**Background**
University and industrial labs coat wafers with photoresist a few at a time, on a bench or in a fume cupboard. They need a programmable benchtop spin coater: it holds a wafer by vacuum, spreads hand-dispensed liquid by spinning, and keeps the spray and fumes inside.

**Goals**
- Coat silicon wafers of 100 and 150 mm (SEMI M1).
- Run at any speed from 500 to 8,000 rpm, within 1%. Accelerate a 150 mm wafer at 2,000 rpm per second or more over that whole range.
- Store at least 20 recipes of 20 steps.
- Dispense through the closed lid, within 3 mm of the wafer's centre.
- If the lid is opened, stop a wafer within 2 s without relying on software.
- Contain a wafer that breaks at full speed.
- Keep the wafer held if power or pump fails.
- Catch at least 10 mL of liquid sucked in, before it can reach the pump.
- Let the rotating vacuum seal be changed without opening the housing.

**Constraints**
- 300 machines a year.
- Footprint 300 x 400 mm, hoses excluded. Headroom 600 mm, with a full syringe and the lid being opened. One person carries it: 15 kg at most.
- Supply: 24 V DC adaptor, 200 W.
- Lab pump: -60 to -93 kPa, 6 mm tube. Drain hose 10 mm bore, extraction hose 16 mm bore.
- Syringe: disposable, 30 mL, Luer slip, barrel 24 mm across and 103 mm long, with a half-inch blunt tip.
- Liquids: photoresist and isopropanol. Room 10 to 40 °C.
- The maker is a small instrument firm with machining, sheet metal and assembly. Its suppliers offer castings, mouldings, extrusions, thermoforming, grinding, plating, rubber parts, films and circuit boards.

# The design

**What the wafer asks of the spindle**

A 150 mm wafer weighs 27 g, so its inertia is 0.5 x 0.027 x 0.075² = 0.000076 kg m². With chuck, hub and rotor I count 0.00026. Accelerating at 2,000 rpm/s (209 rad/s²) takes 0.054 N m. I estimate 30 W for steady spinning, which is 0.036 N m at 8,000 rpm. Together that is 0.09 N m.

A frameless 24 V servo motor rated 0.115 N m covers this without gearing. At 0.019 V s/rad and 0.27 ohm it needs 19.9 + 1.7 = 21.6 V at 10,000 rpm and 6.3 A, so I size everything that turns for 10,000 rpm.

The alternative is a motor beside the spindle with a belt. On a 30 mm pulley the peak torque of 0.3 N m pulls sideways with 20 N, before any pretension, and the motor brings its own bearings. It buys torque I don't need. The rotor therefore sits directly on a hollow spindle, which also carries the vacuum.

The spindle is 420 stainless, 168 mm long, turned, gun drilled and ground. A 6000 bearing below is held both ways between shoulders and circlips and locates it. A 6001 above, 90 mm higher and close under the chuck, floats under a 40 N wave spring. Housing and nose are turned 6061, with bearing seat and pilot cut in one chucking each.

I don't hang this from the 1.5 mm deck. The motor is screwed under a 10 mm aluminium plate on four 20 mm posts, which stand on a 10 mm steel base. Four M6 x 150 screws pull the deck down onto the plate, so the stand cannot rock.

**Holding the wafer**

One chuck is to serve both wafers. A 100 mm wafer's flat lies 47.3 mm from its centre, so the face O-ring's groove ends at 46.5 mm. Inside the ring is an 88 mm circle: at -60 kPa it holds with 365 N. A 150 mm wafer 0.5 mm off centre at 10,000 rpm pulls 0.027 x 0.0005 x 1,047² = 15 N, which asks for a friction coefficient of only 0.04.

The chuck is PTFE, which resists the solvents and is soft on the wafer's back. PTFE also creeps and grows with heat, so a rim on its 303 stainless hub fits a ring groove in the chuck, tight on both flanks. Six shoulder screws with wave washers hold it down. The hub pushes by hand onto a 1:10 taper and a cross pin drives it.

**Air down the shaft, resist kept out**

The fixed vacuum joint needs a lip seal on the spindle's foot. On a 6 mm land it rubs at 3.1 m/s. I estimate 0.005 N m of drag, or 5.2 W. Friction power goes with diameter squared, so a 10 mm land would make 14 W, with only the spindle to carry it away. I take 6 mm, with the bore narrowed from 5 to 3 mm there.

Sucked-in liquid falls straight into a screw-on cup: 31.5 mm bore by 17 mm under the spigot is 13 mL. Air leaves at the side, through a bought filter trap outside the rear panel, then the sensor and valve. The unpowered valve leaves the chuck on the pump, and a non-return fitting holds the vacuum if the pump stops.

The joint's flange is 76 mm across and comes out through an 80 mm hatch in base and tray.

Above, a polypropylene slinger hangs its skirt over the neck's collar. Below it a V-ring seals the 40 mm neck to a standpipe in the bowl.

**A bowl and lid that are also the guard**

The bowl is turned from polypropylene: 240 mm outside, 220 inside, 95 high. A thermoformed bowl with a 3 mm wall would be lighter, but it has no room for the 4.2 mm bores of the lid switches or for the drain and exhaust threads. The floor falls 2.5 mm outward to the drain. Air enters by six holes in the lid and leaves by an elbow that opens downward below the wafer.

A hinged lid would swing the syringe, 136 mm tall on the lid, out behind the machine. The depth would reach about 457 mm against 400. So the lid lifts off. It is routed polypropylene, and a slit acetal sleeve grips the syringe on the axis.

Two reed switches stand opposite each other in the bowl's wall, so a lid tilted either way opens one. They act through gates that short the motor, without the processor. A latching stop button on the deck's right front corner lies in the same circuit, as the keypad's stop key needs the processor. A latch on the driver board keeps the motor shorted once the circuit has opened, so releasing the button starts nothing: the recipe must be started anew.

**Housing and electronics**

A thermoformed ABS cover is a real option at this volume, but resist solvents attack ABS. I fold the hood from 1.5 mm 304 and weld it between 3 mm sides, then polish. The tray is 3 mm zinc-plated steel, and the rear panel is 1.5 mm 304.

At 300 a year, laser cutting, bending, turning and milling need no large tools. Gaskets and keypad layers are laser cut from sheet. Only the embossed overlay needs a forming tool.

I buy the motor parts, encoder, bearings, seals, valve, trap, sensor, fan, stop button, display and fittings. The encoder's 500 lines give 2,000 edges a turn for the speed loop. The driver board sits on the tray over an aluminium heat spreader. The controller board behind the keypad keeps the recipes.

**Closing it up**

1. Fit legs, feet, heat spreader and then driver board to the tray.
2. Build the motor from the lower bearing up, close it with the nose, and screw it under the plate. Add slinger and pin, then the posts and base.
3. Bolt the stand loosely to the tray. Fit the vacuum joint through the hatch, then valve and rear panel.
4. Fit stop button, keypad, controller, bowl and lid switches to the housing, lower it over the spindle and screw it to tray and rear panel. Tighten the deck screws, which line up the stand, and only then the base screws.
5. Add hatch cover, V-ring, chuck and lid.

**Against the brief**

- Wafers: met for 150 mm, which clears the bowl by 35 mm. A nominal 100 mm wafer must be centred within about 0.8 mm to cover the ring's groove, and the 102 mm chuck shows 1 mm round it and 3.7 mm at the flat, which catches resist. SEMI M1 also allows 99.5 mm with a 35 mm flat, 46.6 mm from the centre: that leaves 0.1 mm, too little to centre by hand. So 100 mm stays open, and ring and chuck must become smaller before release.
- Speed: the motor is rated to 10,000 rpm. The 1% accuracy is to be tested, and so is smooth running under 2,000 rpm, where I estimate the machine's modes on its legs and soft feet to lie.
- Acceleration: (0.115 - 0.036) / 0.00026 = 304 rad/s², or 2,900 rpm/s at 8,000 rpm. To be tested, as the 30 W is an estimate.
- Recipes: to be tested; the firmware is still to be written.
- Dispensing: to be tested. The plays of lid, holder, syringe, bowl screws, deck screws and motor plate add up to about 2.3 mm between needle and spindle axis. A wafer laid 0.5 mm off centre makes that 2.8 mm, close to the limit of 3.
- Stop within 2 s: I estimate 1.3 s from full speed; to be tested. The stop button brakes in the same way. The lid has no lock, so a hand can reach the chuck in that time: safe opening is missed. Before release the lid needs a lock that holds until the spindle is at rest. How it senses standstill without the processor, stays shut when power fails and is then released by hand has to be worked out.
- Broken wafer: missed. At 10,000 rpm it carries 42 J, and the lid only rests on the bowl. Before release the lid must be held down, and wafers broken under it at full speed. The lock's bolts should hold it; the load on them and their anchorage in the 10 mm bowl wall have to be worked out.
- Wafer held on power or pump failure: provided for; the leak rate is to be tested.
- Liquid caught: met, 13 mL against 10. On its feet alone the machine would leave 8 mm under the cup, which must drop 11 mm to come off its spigot. Four 70 mm legs of 19 mm hexagon bar make that 78 mm, so 67 mm stay free for the hand under the lowered cup.
- Seal change: met, from below.
- Footprint: met, 266 mm of 300 over the side screws and 353 mm of 400 over the trap.
- Headroom: met. On the legs a full syringe reaches 547 mm, and about 565 mm as the lid clears the bowl, under the 600 allowed.
- Mass: met, at about 12 kg of at most 15.
- Supply: 145 W of 200 at rated load, met. Peaks rely on a firmware limit of 190 W, to be tested.
- Pump, drain, extraction and syringe connections: met, with a push-in port for 6 mm tube, barbs for 10 and 16 mm hose, and a 24.3 mm bore for the 24 mm barrel.
- Spray and fumes: baffle, elbow and V-ring are there to keep them in; the extraction flow this takes has to be worked out and tried.
- Liquids and room: polypropylene, PTFE, EPDM, acetal, stainless, anodised aluminium and, in the vacuum line, plated brass meet the liquids. All stand isopropanol; how far the EPDM swells in the resist's solvents needs a soak test. The seal lip's temperature in a 40 °C room is to be tested.

The model doesn't have the lid's lock and hold-down or the smaller ring and chuck yet.

More weak spots. The vacuum sensor lies behind the filter, so a blocked filter can look like good vacuum, and the firmware must check for that with the chuck bare. And the spindle's first critical speed, which I estimate near 400 Hz against 167 Hz at top speed, is to be tried on the first machine, as is the doming of the chuck, some 0.08 mm at 10,000 rpm.

design.py (build123d, millimetres) builds the pieces and their assembly, and ends with product, the parts list, where each made piece names the folder of its shop programs. Its other words: bodies: what moves as one, the first standing still; joins: how the copies of a body hold; joints: a tree, each at 0 in the pose drawn; holds_by: the pair that keeps a setting, or hand, or load; loose: taken away before the rest moves; stops: copies that meet at the end of a range; order: each copy with the way it comes from, and how far; show: about six seconds of the product at work; yearly: how many are made in a year; spec: the ratings, loads, sizes and flows of such a product; drives: what moves each axis; tools: tool points with their payload; harnesses: wires and cables with their ends, holds and runs, cut to length; tolerances: datums, sizes and fits that matter, by piece. Part 1 of 4:

FILE: design.py
"""Programmable benchtop spin coater: 300 to 10,000 rpm, 102 mm vacuum chuck, 24 V."""

from math import cos, radians, sin, sqrt, tan

from build123d import *


# The origin lies on the bench under the spindle; the keypad faces -y.

# ---- Standards
CLEAR = {3: 3.4, 4: 4.5, 5: 5.5, 6: 6.6}  # ISO 273 medium
PITCH = {3: 0.5, 4: 0.7, 5: 0.8, 6: 1}  # ISO 261 coarse
DRILL_POINT = 140
COARSE_M5, COARSE_M6 = 6.5, 8  # for screws that meet across bends
CLINCH = {5: (6.4, 8.7, 2), 6: (8.7, 11, 4)}  # self-clinching nuts: hole, body, height
STANDOFF_D = 4.2  # clinch standoff M3
WASHER_T = {4: 0.8, 6: 1.6}  # ISO 7089
BOARD_HOLE, BOARD_R = 3.2, 2
G18, G18_PITCH, G18_CORE = 9.73, 0.907, 8.8  # ISO 228 G1/8
G14, G14_PITCH, G14_CORE = 13.16, 1.337, 11.8  # ISO 228 G1/4
G12, G12_PITCH, G12_CORE = 20.96, 1.814, 19  # ISO 228 G1/2
HOSE_D, HOSE_BORE, HOSE_SEAT = 6, 4, 14  # so deep lies the tube stop of a push-in fitting
EDGE = 0.5  # edge break and lead-in
SEAL_LEAD = 1.5  # length of the lead-in that a seal or O-ring passes
HEAD_DROP = 0.2  # countersunk heads lie so far under the face
COUNTERSINK = {d: 2.24 * d + 2 * HEAD_DROP for d in (4, 6)}  # ISO 10642
GASKET_T, GASKET_FITTED = 1.5, 1  # closed-cell EPDM sponge, squeezed down to spacers; soft pieces are drawn unsqueezed
BOWL_SPACER, PANEL_SPACER, SPACER_GRIP = (4.3, 9), (3.2, 7), 0.3  # the gaskets hold their spacers for fitting

# ---- Housing
WIDTH = 260
FLOOR_Z, NOSE_Z, DECK_Z = 90, 114, 230
BACK_Y, BROW_Y = 125, -134
SLOPE = 60
NOSE_Y = BROW_Y - (DECK_Z - NOSE_Z) / tan(radians(SLOPE))
CHIN_Y = NOSE_Y + (NOSE_Z - FLOOR_Z) / tan(radians(SLOPE))
SHEET, SIDE_T = 1.5, 3
INSIDE_X = WIDTH / 2 - SIDE_T
BROW_R, NOSE_R, FOLD_R = 15, 8, 3  # outside radii
SEAM_R = 2.8  # the dressed corner weld
SIDE_SCREW_Y, SIDE_SCREW_Z = 41, 197
FRONT_LIP_Y, REAR_LIP_Z = -162, 208
FRONT_SCREWS = [(x, -172) for x in (-90, 0, 90)]
LIP_SCREWS = [(x, 216) for x in (-100, 100)]  # x, z
DECK_HOLE = 60.4
STOP_AT, STOP_THREAD, STOP_DEPTH, STOP_TAG_PITCH = (111, -108), 16, 30, 5  # on the deck, clear of the lid

# ---- Chassis tray and rear panel
TRAY_T, TRAY_R = 3, 6
TRAY_Z = FLOOR_Z - TRAY_T
TRAY_X, TRAY_TONGUE_X, TRAY_WALL_Z = INSIDE_X - 1, 118, 112
TRAY_Y, TRAY_WALL_Y = (-181, 122), (-158, 98)
FEET = [(x, y) for y in (-138, 82) for x in (-100, 100)]
FOOT_D, FOOT_H, FOOT_STUD = 20, 13, 18  # soft: the machine's modes on its feet and legs lie under 2,000 rpm
LEG_L, LEG_FLATS, LEG_STUD, LEG_TAP_L = 70, 19, 10, 16  # room for a hand under the catch cup
REAR_Y = BACK_Y - SHEET  # the rear panel's outer face
WING_PLAY = 0.5  # the side screws spring the wings out against the sides
REAR_X, REAR_TOP_Z = INSIDE_X - WING_PLAY, 226
REAR_FOOT_Y, REAR_FOOT_X = 101, 118
REAR_FOOT_SCREWS = [(x, 111) for x in (-70, 0, 70)]
WING_Z, WING_W, WING_EAR, WING_R = 95, 20, 12, 6
SOCKET_AT, FUSE_AT, ROCKER_AT = (-100, 128), (-62, 128), (-85, 175)  # x, z
SOCKET_THREAD, FUSE_THREAD, PORT_THREAD = 16, 12, 14
PANEL_PLAY = 0.3
SOCKET_PIN_R, SOCKET_DEPTH, PORT_DEPTH = 3.5, 14, 22  # _DEPTH: behind the panel's outer face
FUSE, FUSE_SEAT_DEPTH, FUSE_DEPTH, FUSE_TAG_PITCH, FUSE_COLLAR_H = (5.2, 20), 19, 30, 6, 3
ROCKER_HOLE, ROCKER_SWING, ROCKER_DEPTH, ROCKER_TAG_PITCH = (13, 19.2), 24, 18, 7
EARTH_AT, EARTH_NUT_H, EARTH_NUT_PITCH = (-78, 35), 3.2, 4  # each ring terminal lies between two nuts
TIE_MOUNTS, TIE_ANGLES, TIE_MOUNT_H = [(-100, 5), (-100, -35), (76, -50), (105, 10), (86, -108), (-35, 85)], (0, 0, 0, 0, 180, -90), 7
TIE_BASES, TIE_BASE_ANGLES = [*((-100, y) for y in (55, -15, -85)), TIE_MOUNTS[4], (0, -108)], (0, 0, 0, 0, -90)  # under the deck
TIE_BASE_H, TIE_MOUNT_FLOOR = 4.5, 2
HATCH_D, COVER_W, COVER_R, COVER_PLAY = 80, 86, 8, 2  # the vacuum block comes out through base and tray

# ---- Stand
BASE_W, BASE_T, BASE_R = 130, 10, 15
PLATE_W, PLATE_T, PLATE_R, PLATE_BORE = 124, 10, 12, 40.2
PLATE_Z = DECK_Z - SHEET - PLATE_T
POST_PITCH, POST_D, POST_L, POST_THREAD_L = 100, 20, PLATE_Z - FLOOR_Z - BASE_T, 14
POSTS = [(x * POST_PITCH / 2, y * POST_PITCH / 2) for y in (-1, 1) for x in (-1, 1)]
BASE_SCREW_R, MOUNT_SCREW_R = 52, 30
DECK_SCREW_X, DECK_SCREW_L, DECK_SCREW_FUNNEL = 34, 150, 11  # beside the posts; they draw the deck onto the plate, so that the stand can't rock
DECK_SCREWS = [(x * DECK_SCREW_X, y * POST_PITCH / 2) for y in (-1, 1) for x in (-1, 1)]

# ---- Spindle motor
MOTOR_D, MOTOR_L, MOTOR_BORE, MOTOR_SCREW_R, MOTOR_THREAD_L = 76, 72, 52, 32, 10
PILOT_PLAY, PILOT_L = 0.03, 3
FLANGE_T, FLANGE_COUNTERBORE = 10.5, (8, 5.5)
MOTOR_TOP_Z = PLATE_Z - FLANGE_T
MOTOR_Z = MOTOR_TOP_Z - MOTOR_L
ENCODER_ROOM, WEB_T, WEB_BORE = 16, 3, 22
BEARING_W, BALL_D = 8, 4.76
LOWER_BEARING, UPPER_BEARING = (10, 15.1, 26), (12, 17.1, 28)  # 6000 and 6001: bore, inner ring, outside
LOWER_BEARING_Z, UPPER_BEARING_Z = MOTOR_Z + ENCODER_ROOM + WEB_T, 245
BEARING_CLIP, BEARING_CLIP_GROOVE_W, BEARING_SEAT_L = (21.6, 27.2, 1.2), 1.3, 11.5  # DIN 472 26 x 1.2: bore, groove, thickness
SPINDLE_CLIP, SPINDLE_CLIP_GROOVE_W, SPINDLE_CLIP_LAND = (9.6, 13.2, 1), 1.1, 2  # DIN 471 10 x 1: groove, outside, thickness
STATOR_Z, STATOR_L, STATOR_BORE = 175, 20, 27
WINDING_D, WINDING_L, WINDING_ROOM = 47, 6, 49
ROTOR_BORE, ROTOR_D, ROTOR_L = 13, 26, 22
ROTOR_Z = STATOR_Z - (ROTOR_L - STATOR_L) / 2
FIN_FROM, FIN_PITCH, FIN_GAP, FIN_DEPTH, FIN_COUNT = 22.5, 7, 3, 6, 5
ENCODER_SLOT = (16, 13)  # wide, deep
LEAD_HOLE, LEAD_HOLE_H = 9, 63
GROMMET_D, GROMMET_T, GROMMET_BORE = 10.2, 4, 4.6
GROMMET_Y, GROMMET_Z = -35, MOTOR_Z + LEAD_HOLE_H
NECK_D, NECK_BORE, NECK_MOUTH, NECK_RELIEF, NECK_R, NECK_LEAD = 40, 30, 13, 22, 1, 2
NECK_EAVES_Z, NECK_FALL, NECK_COLLAR_D, NECK_TOP_Z = 258, 1.5, 18, 262.5  # its roof sheds liquid; a collar guards the mouth
V_RING_BORE, V_RING_D, V_RING_H, V_RING_PRESS = 39, 50, 7, 0.2  # VA-40; its free bore of 36 is drawn part stretched
WAVE_BORE, WAVE_D, WAVE_T, WAVES, WAVE_FITTED, WAVE_PRESS = 22, 27.6, 0.3, 3, 2, 0.15
NECK_ROOF, NECK_RELIEF_H = UPPER_BEARING_Z + BEARING_W + WAVE_FITTED - MOTOR_TOP_Z, 1
ENCODER_D, ENCODER_H, ENCODER_EAR_T, ENCODER_SCREW_R, ENCODER_SET_DROP = 30, 11, 2, 20, 7.5
ENCODER_SOCKET, ENCODER_THREAD_L, ENCODER_HUB_D, ENCODER_BORE = (0, -22, -7.5), 6, 14, 8
ENCODER_Z = MOTOR_Z + ENCODER_ROOM

# ---- Spindle
SPINDLE_Z, SPINDLE_TOP_Z, SPINDLE_BORE, SPINDLE_BORE_L = 123, 291, 5, 138
SEAL_LAND, SEAL_LAND_BORE, SEAL_LAND_L = 6, 3, 15  # small, and under one lip only: all the seal's heat leaves along the spindle
BEARING_GRIP, ROTOR_PLAY = 0.004, 0.03  # js5 about this grip is the bearings' k5
SPINDLE_WAIST, SPINDLE_SHOULDER, SPINDLE_NECK = 15, 12.6, 11.9
SLINGER_Z, SLINGER_D, SLINGER_BORE, SLINGER_H, SLINGER_GRIP, SLINGER_EDGE = NECK_TOP_Z + 1, 36, 11, 4, 0.08, 0.2
SLINGER_SKIRT_BORE, SLINGER_SKIRT_H = 21, 3  # hangs over the neck's collar
TAPER, TAPER_TOP_D, TAPER_Z = 1 / 10, 8.5, SLINGER_Z + SLINGER_H + SEAL_LEAD  # the chuck's seat, which holds by itself
PIN_Z, PIN_D, PIN_L, PIN_GRIP, PIN_HOLE_BAND = TAPER_Z + 7.5, 2, 16, 0.03, 0.017
CENTRE_HOLES, CENTRE_ANGLE = (4, 6), 60  # below and above
RELIEF_W, RELIEF_DEPTH = 1.5, 0.15  # at the ground shoulders

# ---- Rotary vacuum joint
BLOCK_D, BLOCK_H, BLOCK_FLANGE_T, BLOCK_FLATS, BLOCK_FLAT_H = 40, 26, 6, 36, 19
BLOCK_Z, BLOCK_PILOT = MOTOR_Z - BLOCK_H, MOTOR_BORE - PILOT_PLAY
SEAL_D, SEAL_W, SEAL_LIP = 16, 5, SEAL_LAND - 0.4  # the lip presses 0.2, and lies 0.09 off centre at most
CIRCLIP_GROOVE_D, CIRCLIP_GROOVE_W = 16.8, 1.1  # DIN 472 16 x 1
SEAL_CLIP = (12.8, CIRCLIP_GROOVE_D, 1)
CHAMBER_D, CHAMBER_H, THROAT_D = 14, 14, 11  # open downward, into the catch cup
BLOCK_PORT_Z = BLOCK_Z + 10
CUP_THREAD, CUP_PITCH, CUP_SPIGOT_L, CUP_UNDERCUT = 33, 1.5, 11, (30.7, 3)  # the cup's O-ring lies in the undercut
CUP_D, CUP_H, CUP_FLOOR, CUP_TAP_L, CUP_FLATS, CUP_FLAT_H = 42, 32, 4, 14, 38, 7  # holds 13 mL under the spigot
CUP_BORE, CUP_RING_BORE, CUP_GLAND_D, CUP_GLAND_LEAD = CUP_THREAD - CUP_PITCH, 30, 33.8, 0.8
PORT_THREAD_L, PORT_DRILL_L, PORT_PASSAGE_L = 7, 9.5, 15
FITTING_L, FITTING_THREAD_L, SENSOR_L = 18, 5.5, 28

# ---- Chuck and wafer
HUB_Z, HUB_D, HUB_NOSE_D, HUB_ROOT_R, HUB_SEAT_H, HUB_FLANGE_T = TAPER_Z, 44, 14, 3, 23, 8
REGISTER_D, REGISTER_H, REGISTER_GRIP = 38, 3, 0.06  # the hub's rim, in a groove of the chuck: heat and speed tighten its inner flank, cold its outer
REGISTER_FLANKS, REGISTER_DEPTH = (REGISTER_D + REGISTER_GRIP, HUB_D - REGISTER_GRIP), REGISTER_H + 0.3
NOTCH_W, NOTCH_DEPTH, RAMP_H, HORN_W = 2.5, 9.5, 6.5, 0.2  # the pin stays clear of both flanks while the taper seats
HUB_RING, HUB_RING_Z, HUB_GROOVE_D, HUB_GROOVE_W = (9, 1.5), 284.5, 11.7, 2  # O-rings: bore, cord
CHUCK_D, CHUCK_Z, CHUCK_H, CHUCK_HOLE = 102, HUB_Z + HUB_SEAT_H, 9, 3
CHUCK_T, CHUCK_BOSS_D = 6.5, 49  # even from boss to rim, so that the face stays flat at speed
CHUCK_TOP_Z = CHUCK_Z + CHUCK_H
SHOULDER_D, SHOULDER_L, SHOULDER_THREAD_L, SHOULDER_HEAD = 4, 5, 4, (7, 3)  # shoulder screws M3, which seat on the hub
WAVE_WASHER_T, WAVE_WASHER_FITTED = 0.5, 0.7  # DIN 137, drawn flat; each holds the PTFE down with some 200 N, 4 MPa under a plain washer
CHUCK_WEB = SHOULDER_L - WAVE_WASHER_FITTED - WASHER_T[4]
CHUCK_SCREW_R, CHUCK_SCREW_HOLE, CHUCK_COUNTERBORE, CHUCK_THREAD_L, CHUCK_THREAD_MOUTH = 11, 4.3, (9.4, CHUCK_H - CHUCK_WEB), 5, 3.2
GROOVE_W, GROOVE_DEPTH, GROOVE_RADII, GROOVE_SPOKES, SPOKE_ANGLE = 1.5, 0.6, (20, 30, 40), 6, 30  # a screw lies in each spoke
RING_CORD, RING_GROOVE_W, RING_GROOVE_DEPTH = 2, 2.5, 1.6  # both face seals are squeezed 20%
SEAT_RING_BORE, FACE_RING_BORE, FACE_RING_STRETCH = 30, 87, 1  # stretched onto its groove's inner wall, the face ring stays in
SEAT_GROOVE_D, FACE_GROOVE_D = SEAT_RING_BORE + RING_GROOVE_W, FACE_RING_BORE + FACE_RING_STRETCH + RING_GROOVE_W  # at the grooves' middles
WAFER_D, WAFER_T, WAFER_FLAT = 150, 0.675, 57.5  # SEMI M1

# ---- Bowl
BOWL_D, BOWL_BORE, BOWL_H = 240, 220, 95
GASKET_D = 238
GASKET_BORE = 140
BOWL_Z = DECK_Z + GASKET_FITTED
BOWL_FLOOR_T, BOWL_FALL, BOWL_CORNER_R, BOWL_CROWN_D = 12, 2.5, 4, 74
BOWL_SCREW_R, BOWL_SCREW_COUNT, INSERT_D, INSERT_L, INSERT_HOLE_L = 90, 8, 5, 8, 9
NUT_RECESS_D, NUT_RECESS_DEPTH = 14, 6  # over the deck's clinch nuts
BOSS_SPIGOT, BOSS_SPIGOT_L, BOSS_D, BOSS_H, BOSS_BORE = 60, 16.5, 68, 4.5, 43
BOSS_PLAY, BOSS_R = 0.1, 1.5
BOSS_LEAD_D, BOSS_LEAD_L = 47, 5  # finds the neck
BOSS_Z = BOWL_Z + BOWL_FLOOR_T + BOWL_FALL
BARB_SEAT_Y, BARB_L, BARB_SEAL_T, BARB_SEAL_FITTED = 119, 31, 1.5, 1.2
BARB_Y, BARB_SEAL_Y = BARB_SEAT_Y + BARB_SEAL_FITTED, BARB_SEAT_Y - (BARB_SEAL_T - BARB_SEAL_FITTED) / 2
DRAIN_H, DRAIN_SEAT_D, DRAIN_TAP_L, DRAIN_DRILL_L = 13.5, 22, 13, 19
EXHAUST_H, EXHAUST_SEAT_D, EXHAUST_TAP_L = 44, 29, 14  # between the floor and the wafer's spray
DRAIN_BARB, EXHAUST_BARB = (G14, 10, 17, 10, 6.5), (G12, 20, 24, 16, 12.5)  # thread, its length, flats, hose, bore
DRAIN_SEAL, EXHAUST_SEAL = (13.2, 18), (21, 26)
ELBOW_Y, ELBOW_D, ELBOW_REACH, ELBOW_DROP, ELBOW_THREAD_L = 109, 26, 22, 20, 11

# ---- Lid and its interlock
LID_D, LID_EDGE_T = 242, 4
LID_Z = BOWL_Z + BOWL_H
LID_TOP_Z = LID_Z + LID_EDGE_T
LID_STEP_D, LID_STEP_H, LID_HOLE = 219.2, 2, 20.5
LID_LIFT = 120
AIR_INLET_R, AIR_INLET_D, AIR_INLET_COUNT = 19.5, 5, 6  # under the holder's flange
REED_R, REED_ANGLE = 114, 135  # two reed probes stand opposite in the bowl's wall, so that a lid tilted any way opens one
REED_D, REED_L, REED_THREAD, REED_THREAD_L, REED_COLLAR_D, REED_COLLAR_H, REED_HEAD_H = 4, 90, 5, 8, 7, 5, 4
REED_FLANGE_D, REED_FLANGE_T, REED_SEAL_T = 16, 1.5, 3  # the flange presses a flat seal under the deck's hole, by 17%
REED_SEAL_Z = (BOWL_Z - REED_COLLAR_H + DECK_Z - SHEET - REED_SEAL_T) / 2
REED_HOLE_L, REED_TAP_L, REED_DECK_HOLE = REED_L + 1, REED_THREAD_L + 2, 8.5  # blind, and open only to the dry side
MAGNET_D, MAGNET_H, MAGNET_GRIP, MAGNET_PROUD = 5, 4, 0.2, 1.2
RIM_SLOT_W, RIM_SLOT_DEPTH = 6.5, 1.5  # the lid seats only with its magnets over the probes

# ---- Syringe and holder
HOLDER_D, HOLDER_H, HOLDER_FLANGE_D, HOLDER_FLANGE_T = 32.5, 46, 50, 5
HOLDER_WAIST_D, HOLDER_WAIST_H, HOLDER_SWELL_H = 31.3, 15, 19
HOLDER_FLANGE_R, HOLDER_ROOT_R, HOLDER_TOP_R = 1, 0.8, 1.5
SLIT_W, SLIT_FROM, SLIT_COUNT, SLIT_ANGLE = 3, 6.5, 2, -100
HOLDER_BORE, HOLDER_GRIP_D, HOLDER_GRIP_L, HOLDER_GRIP_LEAD, HOLDER_SEAT_H = 24.3, 23.8, 12, 1, 17
HOLDER_RELIEF_D, HOLDER_RELIEF_H, HOLDER_PASSAGE = 21, 1, 10
HOLDER_THREAD, HOLDER_PITCH, HOLDER_SPIGOT_L, HOLDER_UNDERCUT = 20, 1.5, 14, (17.7, 3)
HOLDER_NUT_D, HOLDER_NUT_H, HOLDER_NUT_FLATS, HOLDER_NUT_FLAT_H = 30, 16, 27, 6
HOLDER_AIR_GAP = 1
BAFFLE_D, BAFFLE_T, BAFFLE_GAP = 48, 2, 4
BARREL_D, BARREL_BORE, BARREL_L, BARREL_CONE = 24, 21.8, 103, 3
BARREL_Z, BARREL_FLOOR = LID_TOP_Z + HOLDER_SEAT_H, 1
GRIP_L, GRIP_W, GRIP_T, GRIP_ANGLE = 46, 28, 1.8, 55
LUER_TIP, LUER_L, LUER_TAPER = 4, 9, 0.06  # ISO 80369-7
TIP_HUB_L, TIP_ENGAGED, NEEDLE_L = 18, 6, 12.7
STOPPER_H, PLUNGER_L, THUMB_D, RIB_W, RIB_NECK_W, RIB_T = 11, 119, 25, 20.5, 16, 1.4
STROKE = 81  # 30 mL

# ---- Keypad and display, in the plane of the slope
PANEL_DROP = 69  # from the brow to the keypad's middle
PANEL = Plane(
    origin=(0, BROW_Y - PANEL_DROP * cos(radians(SLOPE)), DECK_Z - PANEL_DROP * sin(radians(SLOPE))),
    x_dir=(1, 0, 0),
    z_dir=(0, -sin(radians(SLOPE)), cos(radians(SLOPE))),
)
CARRIER, CARRIER_T, CARRIER_R = (160, 78), 3, 0.8
PANEL_GASKET, PANEL_GASKET_R = (164, 81), 1
KEYPAD, KEYPAD_R, KEYPAD_PLAY = (152, 70), 2.5, 0.4
WINDOW, WINDOW_AT, WINDOW_R = (65, 39), (-27, -0.5), 2
CARRIER_POCKET = (KEYPAD[0] + KEYPAD_PLAY, KEYPAD[1] + KEYPAD_PLAY, KEYPAD_R + KEYPAD_PLAY / 2)
CARRIER_WINDOW = (WINDOW[0] + 1, WINDOW[1] + 1)
KEY_D, KEY_X, KEY_PITCH, KEY_ROW = 13, 39, 16.3, 19.5
WIDE_KEY, WIDE_KEY_R, WIDE_KEY_PITCH = (17, 13), 2.5, 25
ROUND_KEYS = [(KEY_X + k * KEY_PITCH, y) for y in (KEY_ROW, 0) for k in (-1, 0, 1)]
WIDE_KEYS = [(KEY_X + k * WIDE_KEY_PITCH / 2, -KEY_ROW) for k in (-1, 1)]
KEY_RISE, KEY_FLANK = 0.3, 45
OVERLAY_T, KEY_HINGE = 0.254, 2.5  # 0.010 inch, the thinnest that forms; free round each row of keys, it adds 1 N at a dome's snap and under 2 N at the stop
KEY_FIELD = (2 * KEY_PITCH + KEY_D + 2 * KEY_HINGE, KEY_D + 2 * KEY_HINGE, KEY_HINGE)
KEY_HOLLOW = OVERLAY_T * tan(radians(KEY_FLANK / 2))  # keeps the film's thickness on the flanks
CARRIER_FLOOR, KEY_BOARD_T, LOCATOR_T, SPACER_T = 1.5, 0.8, 0.15, 0.35
KEY_BOARD_W = GASKET_FITTED + CARRIER_FLOOR  # _W: height above the slope
LOCATOR_W = KEY_BOARD_W + KEY_BOARD_T
SPACER_W = LOCATOR_W + LOCATOR_T
OVERLAY_W = SPACER_W + SPACER_T
DOME_D, DOME_H = 10, 0.6
PANE, PANE_T, PANE_PLAY = (71, 45), 1.2, 1
PANEL_STUD_PITCH, PANEL_STUD_Y = 48, 31  # close enough to squeeze the gasket all round
PANEL_NUTS, PANEL_POSTS = ([(x * k * PANEL_STUD_PITCH, y * PANEL_STUD_Y) for y in (-1, 1) for x in (-1, 1)] for k in (0.5, 1.5))
PANEL_STUDS = PANEL_POSTS + PANEL_NUTS
TAIL_AT, TAIL_SLOT = (67, 0), (12, 24)  # for the key board's tail
LCD_BOARD, LCD_BEZEL, LCD_BEZEL_H, LCD_CUTOUT = (82, 58), (72, 44), 6.5, (75, 47)
LCD_SOCKET = (-26, 0, -3)
LCD_HOLES = [(x, y) for y in (-26, 26) for x in (-38, 38)]
LCD_POSTS = [(WINDOW_AT[0] + x, WINDOW_AT[1] + y) for x, y in LCD_HOLES]
BOARD_T, PANEL_STANDOFF_L, LCD_STANDOFF_L = 1.6, 18, 11
CONTROLLER, CONTROLLER_NOTCH, CONTROLLER_NOTCH_R = (154, 72), (17, 28), 3
CONTROLLER_W = -SHEET - PANEL_STANDOFF_L
LCD_W = CONTROLLER_W + LCD_STANDOFF_L

# ---- Driver board
DRIVER, DRIVER_AT, DRIVER_STANDOFF_L = (130, 76), (-5, -114), 12
DRIVER_HOLES = [(x, y) for y in (-33, 33) for x in (-60, 60)]
DRIVER_POSTS = [(DRIVER_AT[0] + x, DRIVER_AT[1] + y) for x, y in DRIVER_HOLES]
DRIVER_Z = TRAY_Z + DRIVER_STANDOFF_L
SPREADER, SPREADER_T, SPREADER_AT, SPREADER_PITCH = (60, 20), 8, (-15, -110), 40
THERMAL_PAD_T, THERMAL_PAD_R = 1.5, 1  # thicker than its gap, so that the board bears on it
THERMAL_PAD_Z = (FLOOR_Z + SPREADER_T + DRIVER_Z - THERMAL_PAD_T) / 2
RESISTOR_AT, RESISTOR_HOLES, RESISTOR_FOOT_T = (-102, -90), [(-10.7, -19.85), (10.7, 19.85)], 2
RESISTOR_L, RESISTOR_TAG_D, RESISTOR_TAG_Y, RESISTOR_TAG_H = 50, 2, 33, 9

# ---- Cooling: the fan blows in past the motor's fins, well to the side of the drain; the air leaves under the driver board
FAN_X, FAN_Z, FAN_W, FAN_T, FAN_BORE, FAN_HUB_D, FAN_BLADES, FAN_PITCH = 65, 160, 60, 15, 57, 25, 7, 50
FAN_HOLES = [(x * FAN_PITCH / 2, z * FAN_PITCH / 2) for z in (-1, 1) for x in (-1, 1)]
VENT_W = 4
REAR_VENT_L, REAR_VENT_PITCH, REAR_VENT_COUNT = 54, 6, 7
TRAY_VENTS_AT, TRAY_VENT_L, TRAY_VENT_PITCH, TRAY_VENT_COUNT = (DRIVER_AT[0], -141), 32, 8, 13

# ---- Vacuum line: chuck > spindle > block over its catch cup > trap with filter > tee with sensor > valve > non-return fitting > rear port
VACUUM_X, VALVE_Z, VACUUM_PORT_Z = 105, 166, 112
VALVE_W, VALVE_L, VALVE_STROKE, VALVE_SEAT_H, ARMATURE_L = 22, 30, 1, 6, 22
COIL_L, COIL_LEAD_H = 28, 30
VALVE_HOLES = [(y, -10) for y in (-9, 9)]  # y, z from the ports' axis
VALVE_BRACKET_X = VACUUM_X - VALVE_W / 2
VALVE_BRACKET_T, VALVE_BRACKET_W, VALVE_BRACKET_L, VALVE_BRACKET_H = 3, 50, 26, 74
VALVE_BRACKET_SCREWS = [(-17, y) for y in (-14, 14)]  # from the bracket's heel
VALVE_BRACKET_TAPS = [(y, VALVE_Z + z - FLOOR_Z) for y, z in VALVE_HOLES]
NON_RETURN_L, TEE_L, TEE_BODY_L, TEE_BRANCH_AT, TEE_BRANCH_L = 26, 29, 20, 12, 14
SENSOR_AT = Vector(VACUUM_X, VALVE_L / 2 + TEE_BRANCH_AT, VALVE_Z + TEE_BRANCH_L)  # upright, on the trap's clean side
TRAP_X, TRAP_Z, TRAP_HEAD, TRAP_PORT_HOLE = -30, 182, (44, 30, 28), 16  # outside the rear panel, where it is seen and emptied
TRAP_PORTS, TRAP_SCREWS, TRAP_SCREW_L = (-11, 11), (-10, 10), 10  # x of inlet and outlet; z of the screws
TRAP_BOWL_D, TRAP_BOWL_L, TRAP_THREAD, TRAP_PITCH, TRAP_THREAD_L = 28, 65, 24, 1.5, 7

MIN_Z = (Align.CENTER, Align.CENTER, Align.MIN)
CUT = Mode.SUBTRACT
UP, DOWN, FRONT, BACK, LEFT, RIGHT = (0, 0, 1), (0, 0, -1), (0, -1, 0), (0, 1, 0), (-1, 0, 0), (1, 0, 0)


# ---- Sketches and features that many pieces share
def outline(corners, plane=Plane.XY):
    """A polygon of corners (u, v) or (u, v, radius)."""
    with BuildSketch(plane) as sketch:
        with BuildLine():
            Polyline([corner[:2] for corner in corners], close=True)
        make_face()
        for u, v, radius in (corner for corner in corners if len(corner) == 3):
            fillet(sketch.vertices().sort_by_distance((u, v, 0))[0], radius)
    return sketch.sketch


def half_section(*corners):
    """The section of a turned piece, from corners (diameter, z) or (diameter, z, radius)."""
    return outline([(d / 2, *rest) for d, *rest in corners], Plane.XZ)


def folded(corners, thickness, plane):
    """The section of a folded sheet, from its outer face: corners run anticlockwise, bends give their outside radius."""
    points = [Vector(*corner[:2]) for corner in corners]
    normals = [(b - a).normalized().rotate(Axis.Z, 90) for a, b in zip(points, points[1:])]
    inner = []
    for corner, point, before, after in zip(corners, points, normals[:1] + normals, normals + normals[-1:]):
        inside = point + (before + after) * (thickness / (1 + before.dot(after)))
        inner.append((inside.X, inside.Y, *(radius - thickness for radius in corner[2:])))
    return outline([*corners, *reversed(inner)], plane)


def rod(diameter, z0, z1, mode=Mode.ADD):
    """A round boss or bore along z, at each current location."""
    with Locations((0, 0, min(z0, z1))):
        Cylinder(diameter / 2, abs(z1 - z0), align=MIN_Z, mode=mode)


def drilled_hole(diameter, depth):
    """A blind hole that ends in the drill's point, down from each current location."""
    rod(diameter, -depth, 0, CUT)
    with Locations((0, 0, -depth)):
        Cone(0, diameter / 2, diameter / 2 / tan(radians(DRILL_POINT / 2)), align=(Align.CENTER, Align.CENTER, Align.MAX), mode=CUT)


def tapped_hole(size, depth, mouth=None):
    """A blind thread, drilled three pitches deeper."""
    drilled_hole(size - PITCH[size], depth + 3 * PITCH[size])
    CounterSinkHole(size / 2, (mouth or size + EDGE) / 2, depth, counter_sink_angle=90)


def slab(length, width, z0, z1, mode=Mode.ADD):
    """A rectangular pad or pocket along z, at each current location."""
    with Locations((0, 0, min(z0, z1))):
        Box(length, width, abs(z1 - z0), align=MIN_Z, mode=mode)


def hexagon(flats, z):
    with BuildSketch(Plane.XY.offset(z)) as sketch:
        RegularPolygon(flats / 2, 6, major_radius=False)
    return sketch.sketch


def rims(part, *circles):
    """The round edges about z that are given as (diameter, z)."""
    return [
        edge
        for edge in part.edges().filter_by(GeomType.CIRCLE)
        if any(abs(2 * edge.radius - d) < 0.004 and (edge.arc_center - Vector(0, 0, z)).length < 0.004 for d, z in circles)
    ]


def ring_groove(diameter, width, z):
    """The sketch of a groove in a face, by the diameter at its middle."""
    with BuildSketch(Plane.XY.offset(z)) as groove:
        Circle((diameter + width) / 2)
        Circle((diameter - width) / 2, mode=CUT)
    return groove.sketch


def taper_d(z):
    return TAPER_TOP_D + TAPER * (SPINDLE_TOP_Z - z)


def facing(way, x, y, z):
    """A place whose z axis points that way."""
    turns = {UP: (0, 0, 0), DOWN: (180, 0, 0), FRONT: (90, 0, 0), BACK: (-90, 0, 0), LEFT: (0, -90, 0), RIGHT: (0, 90, 0)}
    return Location((x, y, z), turns[way])


def on_panel(x, y, height, way=UP):
    return PANEL.location * facing(way, x, y, height)


def bolt_circle(radius, start=0, count=4):
    return [(radius * cos(radians(start + k * 360 / count)), radius * sin(radians(start + k * 360 / count))) for k in range(count)]


# ---- Housing
HOUSING_PROFILE = [(BACK_Y, DECK_Z, FOLD_R), (BROW_Y, DECK_Z, BROW_R), (NOSE_Y, NOSE_Z, NOSE_R), (CHIN_Y, FLOOR_Z, FOLD_R)]
BOWL_SCREWS = bolt_circle(BOWL_SCREW_R, count=BOWL_SCREW_COUNT)
REEDS = bolt_circle(REED_R, REED_ANGLE, 2)


def panel_openings(window, stud_hole, plane=Plane.XY):
    """For the display, the key board's lead and the studs."""
    with BuildSketch(plane) as openings:
        with Locations(WINDOW_AT):
            RectangleRounded(*window, WINDOW_R)
        with Locations(TAIL_AT):
            RectangleRounded(*TAIL_SLOT, WINDOW_R)
        with Locations(PANEL_STUDS):
            Circle(stud_hole / 2)
    return openings.sketch


def make_hood():
    """Rear lip, deck, slope, nose and front lip, folded from one strip."""
    with BuildPart() as hood:
        extrude(folded([(BACK_Y, REAR_LIP_Z), *HOUSING_PROFILE, (FRONT_LIP_Y, FLOOR_Z)], SHEET, Plane.YZ), INSIDE_X, both=True)
        with BuildSketch(Plane.XY.offset(DECK_Z)):  # under the bowl
            Circle(DECK_HOLE / 2)
            with Locations(BOWL_SCREWS):
                Circle(CLEAR[5] / 2)  # wide, as the bowl grows with heat
            with Locations(REEDS):
                Circle(REED_DECK_HOLE / 2)
            with Locations(STOP_AT):
                Circle((STOP_THREAD + PANEL_PLAY) / 2)
            with Locations(DECK_SCREWS):
                Circle(CLINCH[6][0] / 2)
        extrude(amount=-SHEET, mode=CUT)
        extrude(panel_openings(LCD_CUTOUT, CLEAR[3], PANEL), -SHEET, mode=CUT)
        with Locations([(x, y, FLOOR_Z) for x, y in FRONT_SCREWS]):
            rod(CLINCH[5][0], 0, SHEET, CUT)
        with Locations([facing(BACK, x, REAR_Y, z) for x, z in LIP_SCREWS]):
            rod(COARSE_M5, 0, SHEET, CUT)
    return hood.part


def make_right_side():
    """Lies flat, with its outer face up."""
    with BuildPart() as side:
        extrude(outline([*HOUSING_PROFILE, (BACK_Y, FLOOR_Z, FOLD_R)]), SIDE_T, dir=UP)
        fillet(side.edges().group_by(Axis.Z)[-1], SEAM_R)
        with Locations((SIDE_SCREW_Y, SIDE_SCREW_Z)):
            Hole(COARSE_M5 / 2)
    return side.part


def make_left_side():
    with BuildPart() as side:
        add(make_right_side())
        mirror(about=Plane.YZ, mode=Mode.REPLACE)
    return side.part


# ---- Chassis
BASE_SCREWS = bolt_circle(BASE_SCREW_R)
COVER_SCREWS = [(k * (COVER_W / 2 - COVER_R),) * 2 for k in (-1, 1)]
SPREADER_SCREWS = [(SPREADER_AT[0] + k * SPREADER_PITCH / 2, SPREADER_AT[1]) for k in (-1, 1)]
BRACKET_SCREWS = [(VALVE_BRACKET_X + x, y) for x, y in VALVE_BRACKET_SCREWS]
RESISTOR_SCREWS = [(RESISTOR_AT[0] + x, RESISTOR_AT[1] + y) for x, y in RESISTOR_HOLES]


def make_chassis_tray():
    with BuildPart() as tray:
        walls = [(-TRAY_X, TRAY_WALL_Z), (-TRAY_X, TRAY_Z, TRAY_R), (TRAY_X, TRAY_Z, TRAY_R), (TRAY_X, TRAY_WALL_Z)]
        extrude(folded(walls, TRAY_T, Plane.XZ.offset(-TRAY_WALL_Y[0])), TRAY_WALL_Y[1] - TRAY_WALL_Y[0], dir=BACK)
        with Locations((0, sum(TRAY_Y) / 2)):
            slab(2 * TRAY_TONGUE_X, TRAY_Y[1] - TRAY_Y[0], TRAY_Z, FLOOR_Z)
        with BuildSketch(Plane.XY.offset(TRAY_Z)):
            Circle(HATCH_D / 2)
            with Locations(FEET):
                Circle(CLINCH[6][0] / 2)
            with Locations(DECK_SCREWS):
                Circle(COARSE_M6 / 2)
            with Locations(FRONT_SCREWS + REAR_FOOT_SCREWS + BASE_SCREWS + COVER_SCREWS):
                Circle(COARSE_M5 / 2)
            with Locations(SPREADER_SCREWS + BRACKET_SCREWS):
                Circle(CLEAR[5] / 2)
            with Locations(DRIVER_POSTS):
                Circle(STANDOFF_D / 2)
            with Locations(EARTH_AT):
                Circle(4 / 2)  # clinch stud M4
            with Locations(RESISTOR_SCREWS + TIE_MOUNTS):
                Circle(3 / 2)  # tapped M3
            with Locations(TRAY_VENTS_AT), GridLocations(TRAY_VENT_PITCH, 0, TRAY_VENT_COUNT, 1):
                SlotOverall(TRAY_VENT_L, VENT_W, rotation=90)
        extrude(amount=TRAY_T, mode=CUT)
    return tray.part


def make_leg():
    """Drawn tight against the tray, so that its shoulder takes sideways knocks; the foot screws in below."""
    with BuildPart() as leg:
        extrude(hexagon(LEG_FLATS, 0), LEG_L)
        rod(6, LEG_L, LEG_L + LEG_STUD)
        chamfer(rims(leg, (6, LEG_L + LEG_STUD)), EDGE)
        with Locations(facing(DOWN, 0, 0, 0)):
            tapped_hole(6, LEG_TAP_L)
    return leg.part


def make_hatch_cover():
    """Shuts the hatch round the catch cup, so that the cooling air keeps its way."""
    with BuildPart() as cover:
        with BuildSketch():
            RectangleRounded(COVER_W, COVER_W, COVER_R)
            Circle((CUP_D + COVER_PLAY) / 2, mode=CUT)
            with Locations(COVER_SCREWS):
                Circle(CLEAR[5] / 2, mode=CUT)
        extrude(amount=SHEET)
    return cover.part


def make_rear_panel():
    """Stands on its foot; its two wings take the housing's side screws."""
    with BuildPart() as panel:
        ear_y = SIDE_SCREW_Y - WING_EAR
        plan = [(REAR_X, ear_y), (REAR_X, REAR_Y, FOLD_R), (-REAR_X, REAR_Y, FOLD_R), (-REAR_X, ear_y)]
        extrude(folded(plan, SHEET, Plane.XY.offset(WING_Z)), REAR_TOP_Z - WING_Z, dir=UP)
        wing = [(BACK_Y, WING_Z), (BACK_Y, REAR_TOP_Z), (REAR_Y - WING_W, REAR_TOP_Z), (ear_y, SIDE_SCREW_Z + WING_EAR, WING_R)]
        wing += [(ear_y, SIDE_SCREW_Z - WING_EAR, WING_R), (REAR_Y - WING_W, TRAY_WALL_Z + WING_W), (REAR_Y - WING_W, WING_Z)]
        extrude(outline(wing, Plane.YZ), WIDTH / 2, both=True, mode=Mode.INTERSECT)
        extrude(folded([(REAR_FOOT_Y, FLOOR_Z), (REAR_Y, FLOOR_Z, FOLD_R), (REAR_Y, WING_Z)], SHEET, Plane.YZ), REAR_FOOT_X, both=True)
        with BuildSketch(Plane.XZ.offset(-REAR_Y)):
            for place, thread in ((SOCKET_AT, SOCKET_THREAD), (FUSE_AT, FUSE_THREAD), ((VACUUM_X, VACUUM_PORT_Z), PORT_THREAD)):
                with Locations(place):
                    Circle((thread + PANEL_PLAY) / 2)
            with Locations(ROCKER_AT):
                Rectangle(*ROCKER_HOLE)
            with Locations(LIP_SCREWS):
                Circle(CLINCH[5][0] / 2)
            with Locations([(TRAP_X + x, TRAP_Z) for x in TRAP_PORTS]):
                Circle(TRAP_PORT_HOLE / 2)
            with Locations([(TRAP_X, TRAP_Z + z) for z in TRAP_SCREWS]):
                Circle(CLEAR[4] / 2)
            with Locations((FAN_X, FAN_Z)):
                with GridLocations(REAR_VENT_PITCH, 0, REAR_VENT_COUNT, 1):  # also the fan's finger guard
                    SlotOverall(REAR_VENT_L, VENT_W, rotation=90)
                with Locations(FAN_HOLES):
                    Circle(CLEAR[4] / 2)
        extrude(amount=SHEET, mode=CUT)
        with Locations(facing(RIGHT, 0, SIDE_SCREW_Y, SIDE_SCREW_Z)):
            Hole(CLINCH[5][0] / 2)
        with Locations(REAR_FOOT_SCREWS):
            Hole(CLINCH[5][0] / 2)
    return panel.part


def make_valve_bracket():
    """Origin at its heel; the valve hangs on the outer face."""
    with BuildPart() as bracket:
        angle = [(-VALVE_BRACKET_L, 0), (0, 0, 2 * VALVE_BRACKET_T), (0, VALVE_BRACKET_H)]
        extrude(folded(angle, VALVE_BRACKET_T, Plane.XZ), VALVE_BRACKET_W / 2, both=True)
        with Locations(VALVE_BRACKET_SCREWS):
            Hole(CLINCH[5][0] / 2)
        with Locations([facing(RIGHT, 0, y, z) for y, z in VALVE_BRACKET_TAPS]):
            Hole(3 / 2)  # tapped M3
    return bracket.part


def make_heat_spreader():
    """Leads the bridge's heat into the tray."""
    with BuildPart() as spreader:
        slab(*SPREADER, 0, SPREADER_T)
        with GridLocations(SPREADER_PITCH, 0, 2, 1):
            Hole(5 / 2)  # tapped M5
    return spreader.part


def make_thermal_pad():
    with BuildPart() as pad:
        with BuildSketch():
            RectangleRounded(*SPREADER, THERMAL_PAD_R)
        extrude(amount=THERMAL_PAD_T)
    return pad.part


def make_driver_board():
    with BuildPart() as board:
        with BuildSketch():
            RectangleRounded(*DRIVER, BOARD_R)
            with Locations(DRIVER_HOLES):
                Circle(BOARD_HOLE / 2, mode=CUT)
        extrude(amount=BOARD_T)
    return board.part


# ---- Stand
MOUNT_SCREWS = bolt_circle(MOUNT_SCREW_R)
MOTOR_SCREWS = bolt_circle(MOTOR_SCREW_R, 45)
ENCODER_SCREWS = bolt_circle(ENCODER_SCREW_R, 180, 2)


def make_drive_base():
    """Stiffens the tray under the posts."""
    with BuildPart() as base:
        with BuildSketch():
            RectangleRounded(BASE_W, BASE_W, BASE_R)
            Circle(HATCH_D / 2, mode=CUT)
        extrude(amount=BASE_T)
        with Locations([facing(DOWN, x, y, 0) for x, y in POSTS]):
            CounterSinkHole(CLEAR[6] / 2, COUNTERSINK[6] / 2, counter_sink_angle=90)
        with Locations(BASE_SCREWS + COVER_SCREWS):
            Hole(5 / 2)  # tapped M5
        with Locations(DECK_SCREWS):
            Hole(CLEAR[6] / 2)
    return base.part


def make_post():
    with BuildPart() as post:
        rod(POST_D, 0, POST_L)
        chamfer(rims(post, (POST_D, 0), (POST_D, POST_L)), EDGE)
        with Locations(facing(DOWN, 0, 0, 0), facing(UP, 0, 0, POST_L)):
            tapped_hole(6, POST_THREAD_L)
    return post.part


def make_motor_plate():
    """The motor is bolted under it, and the deck lies on it."""
    with BuildPart() as plate:
        with BuildSketch():
            RectangleRounded(PLATE_W, PLATE_W, PLATE_R)
        extrude(amount=PLATE_T)
        Hole(PLATE_BORE / 2)
        chamfer(plate.edges().group_by(Axis.Z)[0] + plate.edges().group_by(Axis.Z)[-1], EDGE)
        with Locations([(x, y, PLATE_T) for x, y in POSTS]):
            CounterSinkHole(CLEAR[6] / 2, COUNTERSINK[6] / 2, counter_sink_angle=90)
        with Locations([(x, y, PLATE_T) for x, y in MOUNT_SCREWS]):
            CounterBoreHole(CLEAR[4] / 2, FLANGE_COUNTERBORE[0] / 2, FLANGE_COUNTERBORE[1])
        with Locations([facing(DOWN, x, y, 0) for x, y in DECK_SCREWS]):
            CounterSinkHole(CLEAR[6] / 2, DECK_SCREW_FUNNEL / 2, counter_sink_angle=90)
    return plate.part


# ---- Spindle motor and rotary vacuum joint
def make_motor_housing():
    """Stator seat above, encoder room below; the lower bearing lies between the web and a circlip, and locates the spindle both ways."""
    seat, ledge = LOWER_BEARING_Z - MOTOR_Z, STATOR_Z - MOTOR_Z
    with BuildPart() as housing:
        revolve(half_section(
            (MOTOR_BORE, 0), (MOTOR_D, 0), (MOTOR_D, MOTOR_L), (MOTOR_BORE, MOTOR_L), (MOTOR_BORE, ledge), (WINDING_ROOM, ledge),
            (WINDING_ROOM, seat + BEARING_SEAT_L), (LOWER_BEARING[2], seat + BEARING_SEAT_L), (LOWER_BEARING[2], seat),
            (WEB_BORE, seat), (WEB_BORE, ENCODER_ROOM), (MOTOR_BORE, ENCODER_ROOM),
        ))
        chamfer(rims(housing, (MOTOR_D, 0), (MOTOR_D, MOTOR_L), (MOTOR_BORE, 0), (MOTOR_BORE, MOTOR_L), (LOWER_BEARING[2], seat + BEARING_SEAT_L)), EDGE)
        rod(BEARING_CLIP[1], seat + BEARING_W, seat + BEARING_W + BEARING_CLIP_GROOVE_W, CUT)
        with BuildSketch(*[Plane.XY.offset(FIN_FROM + k * FIN_PITCH) for k in range(FIN_COUNT)]):
            Circle(MOTOR_D / 2)
            Circle(MOTOR_D / 2 - FIN_DEPTH, mode=CUT)
        extrude(amount=FIN_GAP, mode=CUT)
        with Locations(MOTOR_SCREWS), Locations(facing(DOWN, 0, 0, 0), facing(UP, 0, 0, MOTOR_L)):
            tapped_hole(4, MOTOR_THREAD_L)
        with Locations([facing(DOWN, x, y, ENCODER_ROOM) for x, y in ENCODER_SCREWS]):
            tapped_hole(3, ENCODER_THREAD_L)
        with Locations(facing(FRONT, 0, 0, LEAD_HOLE_H)):  # the stator's leads
            rod(LEAD_HOLE, 0, MOTOR_D, CUT)
        with GridLocations(0, 2 * MOTOR_SCREW_R, 1, 2):  # the encoder's lead in front, its key behind
            slab(ENCODER_SLOT[0], MOTOR_D - MOTOR_BORE, 0, ENCODER_SLOT[1], CUT)
    return housing.part

def make_lead_grommet():
    """Shuts the hole in the motor housing, and grips the stator's leads."""
    with BuildPart() as grommet:
        with BuildSketch():
            Circle(GROMMET_D / 2)
            Circle(GROMMET_BORE / 2, mode=CUT)
        extrude(amount=GROMMET_T)
    return grommet.part


def make_spindle_nose():
    """Upper end shield; its neck carries the upper bearing close under the chuck."""
    top, eaves, seat = NECK_TOP_Z - MOTOR_TOP_Z, NECK_EAVES_Z - MOTOR_TOP_Z, UPPER_BEARING_Z - MOTOR_TOP_Z
    pilot = MOTOR_BORE - PILOT_PLAY
    with BuildPart() as nose:
        revolve(half_section(
            (NECK_BORE, -PILOT_L), (pilot, -PILOT_L), (pilot, 0), (MOTOR_D, 0), (MOTOR_D, FLANGE_T), (NECK_D, FLANGE_T),
            (NECK_D, eaves, NECK_R), (NECK_COLLAR_D, eaves + NECK_FALL, NECK_R), (NECK_COLLAR_D, top),
            (NECK_MOUTH, top), (NECK_MOUTH, NECK_ROOF + NECK_RELIEF_H), (NECK_RELIEF, NECK_ROOF + NECK_RELIEF_H), (NECK_RELIEF, NECK_ROOF),
            (UPPER_BEARING[2], NECK_ROOF), (UPPER_BEARING[2], seat - NECK_LEAD), (NECK_BORE, seat - 2 * NECK_LEAD),
        ))
        chamfer(rims(nose, (pilot, -PILOT_L), (MOTOR_D, 0), (MOTOR_D, FLANGE_T), (NECK_COLLAR_D, top)), EDGE)
        with Locations([(x, y, FLANGE_T) for x, y in MOTOR_SCREWS]):
            CounterBoreHole(CLEAR[4] / 2, FLANGE_COUNTERBORE[0] / 2, FLANGE_COUNTERBORE[1])
        with Locations(MOUNT_SCREWS):
            Hole(4 / 2)  # tapped M4
    return nose.part


SPINDLE_STEPS = [(d, start - SPINDLE_Z, end - SPINDLE_Z) for d, start, end in (  # a gap between two steps is a tapered lead-in
    (SEAL_LAND, SPINDLE_Z + SEAL_LEAD, SPINDLE_Z + SEAL_LAND_L),  # seal
    (ENCODER_BORE, SPINDLE_Z + SEAL_LAND_L + SEAL_LEAD, LOWER_BEARING_Z - SPINDLE_CLIP_LAND - SEAL_LEAD),  # encoder
    (LOWER_BEARING[0] + BEARING_GRIP, LOWER_BEARING_Z - SPINDLE_CLIP_LAND, LOWER_BEARING_Z + BEARING_W),  # 6000
    (SPINDLE_SHOULDER, LOWER_BEARING_Z + BEARING_W, ROTOR_Z - EDGE),
    (ROTOR_BORE - ROTOR_PLAY, ROTOR_Z, ROTOR_Z + ROTOR_L),  # rotor
    (SPINDLE_WAIST, ROTOR_Z + ROTOR_L, UPPER_BEARING_Z),
    (UPPER_BEARING[0] + BEARING_GRIP, UPPER_BEARING_Z, UPPER_BEARING_Z + BEARING_W),  # 6001
    (SPINDLE_NECK, UPPER_BEARING_Z + BEARING_W + EDGE, SLINGER_Z),
    (SLINGER_BORE + SLINGER_GRIP, SLINGER_Z, SLINGER_Z + SLINGER_H),  # knurled, and drawn plain
)]
SPINDLE_TAPER = [(taper_d(z), z - SPINDLE_Z) for z in (TAPER_Z, SPINDLE_TOP_Z - SEAL_LEAD)]
SPINDLE_SEATS = [SPINDLE_STEPS[k] for k in (0, 1, 2, 4, 6)]  # ground, as is the taper
SPINDLE_RELIEFS = [(d - 2 * RELIEF_DEPTH, end - RELIEF_W) for d, _, end in SPINDLE_SEATS[:4]]
SPINDLE_RELIEFS += [(d - 2 * RELIEF_DEPTH, start) for d, start, _ in SPINDLE_SEATS[4:]]
SPINDLE_CLIP_GROOVE = (SPINDLE_CLIP[0], LOWER_BEARING_Z - SPINDLE_CLIP_GROOVE_W - SPINDLE_Z)


def make_spindle():
    """The motor's own hollow shaft, from the seal land to the chuck's taper."""
    top = SPINDLE_TOP_Z - SPINDLE_Z
    steps = [corner for d, start, end in SPINDLE_STEPS for corner in ((d, start), (d, end))]
    with BuildPart() as spindle:
        revolve(half_section((SEAL_LAND_BORE, 0), (SEAL_LAND - 2 * EDGE, 0), *steps, *SPINDLE_TAPER, (TAPER_TOP_D - 2 * EDGE, top), (SEAL_LAND_BORE, top)))
        for d, z, width in [(*relief, RELIEF_W) for relief in SPINDLE_RELIEFS] + [(*SPINDLE_CLIP_GROOVE, SPINDLE_CLIP_GROOVE_W)]:
            revolve(half_section((d, z), (SPINDLE_WAIST, z), (SPINDLE_WAIST, z + width), (d, z + width)), mode=CUT)
        for place, mouth in zip((facing(DOWN, 0, 0, 0), facing(UP, 0, 0, top)), CENTRE_HOLES):
            with Locations(place):
                CounterSinkHole(SEAL_LAND_BORE / 2, mouth / 2, counter_sink_angle=CENTRE_ANGLE)
        with Locations((0, 0, top)):
            drilled_hole(SPINDLE_BORE, SPINDLE_BORE_L)
        with Locations(facing(RIGHT, 0, 0, PIN_Z - SPINDLE_Z)):
            Hole((PIN_D - PIN_GRIP) / 2)
    return spindle.part


def make_slinger():
    """Throws off what creeps down the spindle before it reaches the bearing."""
    with BuildPart() as slinger:
        revolve(half_section(
            (SLINGER_BORE, 0), (SLINGER_SKIRT_BORE, 0), (SLINGER_SKIRT_BORE, -SLINGER_SKIRT_H), (SLINGER_D, -SLINGER_SKIRT_H),
            (SLINGER_D, SLINGER_H / 2), (NECK_COLLAR_D, SLINGER_H), (SLINGER_BORE, SLINGER_H),
        ))
        chamfer(rims(slinger, (SLINGER_BORE, 0), (SLINGER_D, -SLINGER_SKIRT_H)), SLINGER_EDGE)
    return slinger.part


def make_vacuum_block():
    """The fixed cap on the spindle's lower end: a lip seal over a chamber, from which liquid falls into the catch cup while the air leaves at the side."""
    top, pilot, under = BLOCK_H + PILOT_L, BLOCK_PILOT, BLOCK_H - BLOCK_FLANGE_T
    neck, neck_l = CUP_UNDERCUT
    with BuildPart() as block:
        revolve(half_section(
            (CHAMBER_D, -CUP_SPIGOT_L), (CUP_THREAD, -CUP_SPIGOT_L), (CUP_THREAD, -neck_l), (neck, -neck_l), (neck, 0),
            (BLOCK_D, 0), (BLOCK_D, under), (MOTOR_D, under), (MOTOR_D, BLOCK_H), (pilot, BLOCK_H), (pilot, top),
            (SEAL_D + 2 * EDGE, top), (SEAL_D, top - SEAL_LEAD),
            (SEAL_D, BLOCK_H + CIRCLIP_GROOVE_W), (CIRCLIP_GROOVE_D, BLOCK_H + CIRCLIP_GROOVE_W), (CIRCLIP_GROOVE_D, BLOCK_H), (SEAL_D, BLOCK_H),
            (SEAL_D, BLOCK_H - SEAL_W), (THROAT_D, BLOCK_H - SEAL_W), (THROAT_D, CHAMBER_H), (CHAMBER_D, CHAMBER_H),
        ))
        chamfer(rims(block, (BLOCK_D, 0), (MOTOR_D, under), (MOTOR_D, BLOCK_H), (pilot, top)), EDGE)
        chamfer(rims(block, (CUP_THREAD, -CUP_SPIGOT_L)), 2 * EDGE)
        with GridLocations(0, BLOCK_FLATS + BLOCK_D / 4, 1, 2):
            slab(BLOCK_D, BLOCK_D / 4, 0, BLOCK_FLAT_H, CUT)
        with Locations(facing(BACK, 0, BLOCK_FLATS / 2, BLOCK_PORT_Z - BLOCK_Z)):
            rod(G18, 0, -PORT_THREAD_L, CUT)
            rod(G18_CORE, 0, -PORT_DRILL_L, CUT)
            drilled_hole(HOSE_BORE, PORT_PASSAGE_L)
        with Locations(MOTOR_SCREWS):
            Hole(CLEAR[4] / 2)
    return block.part
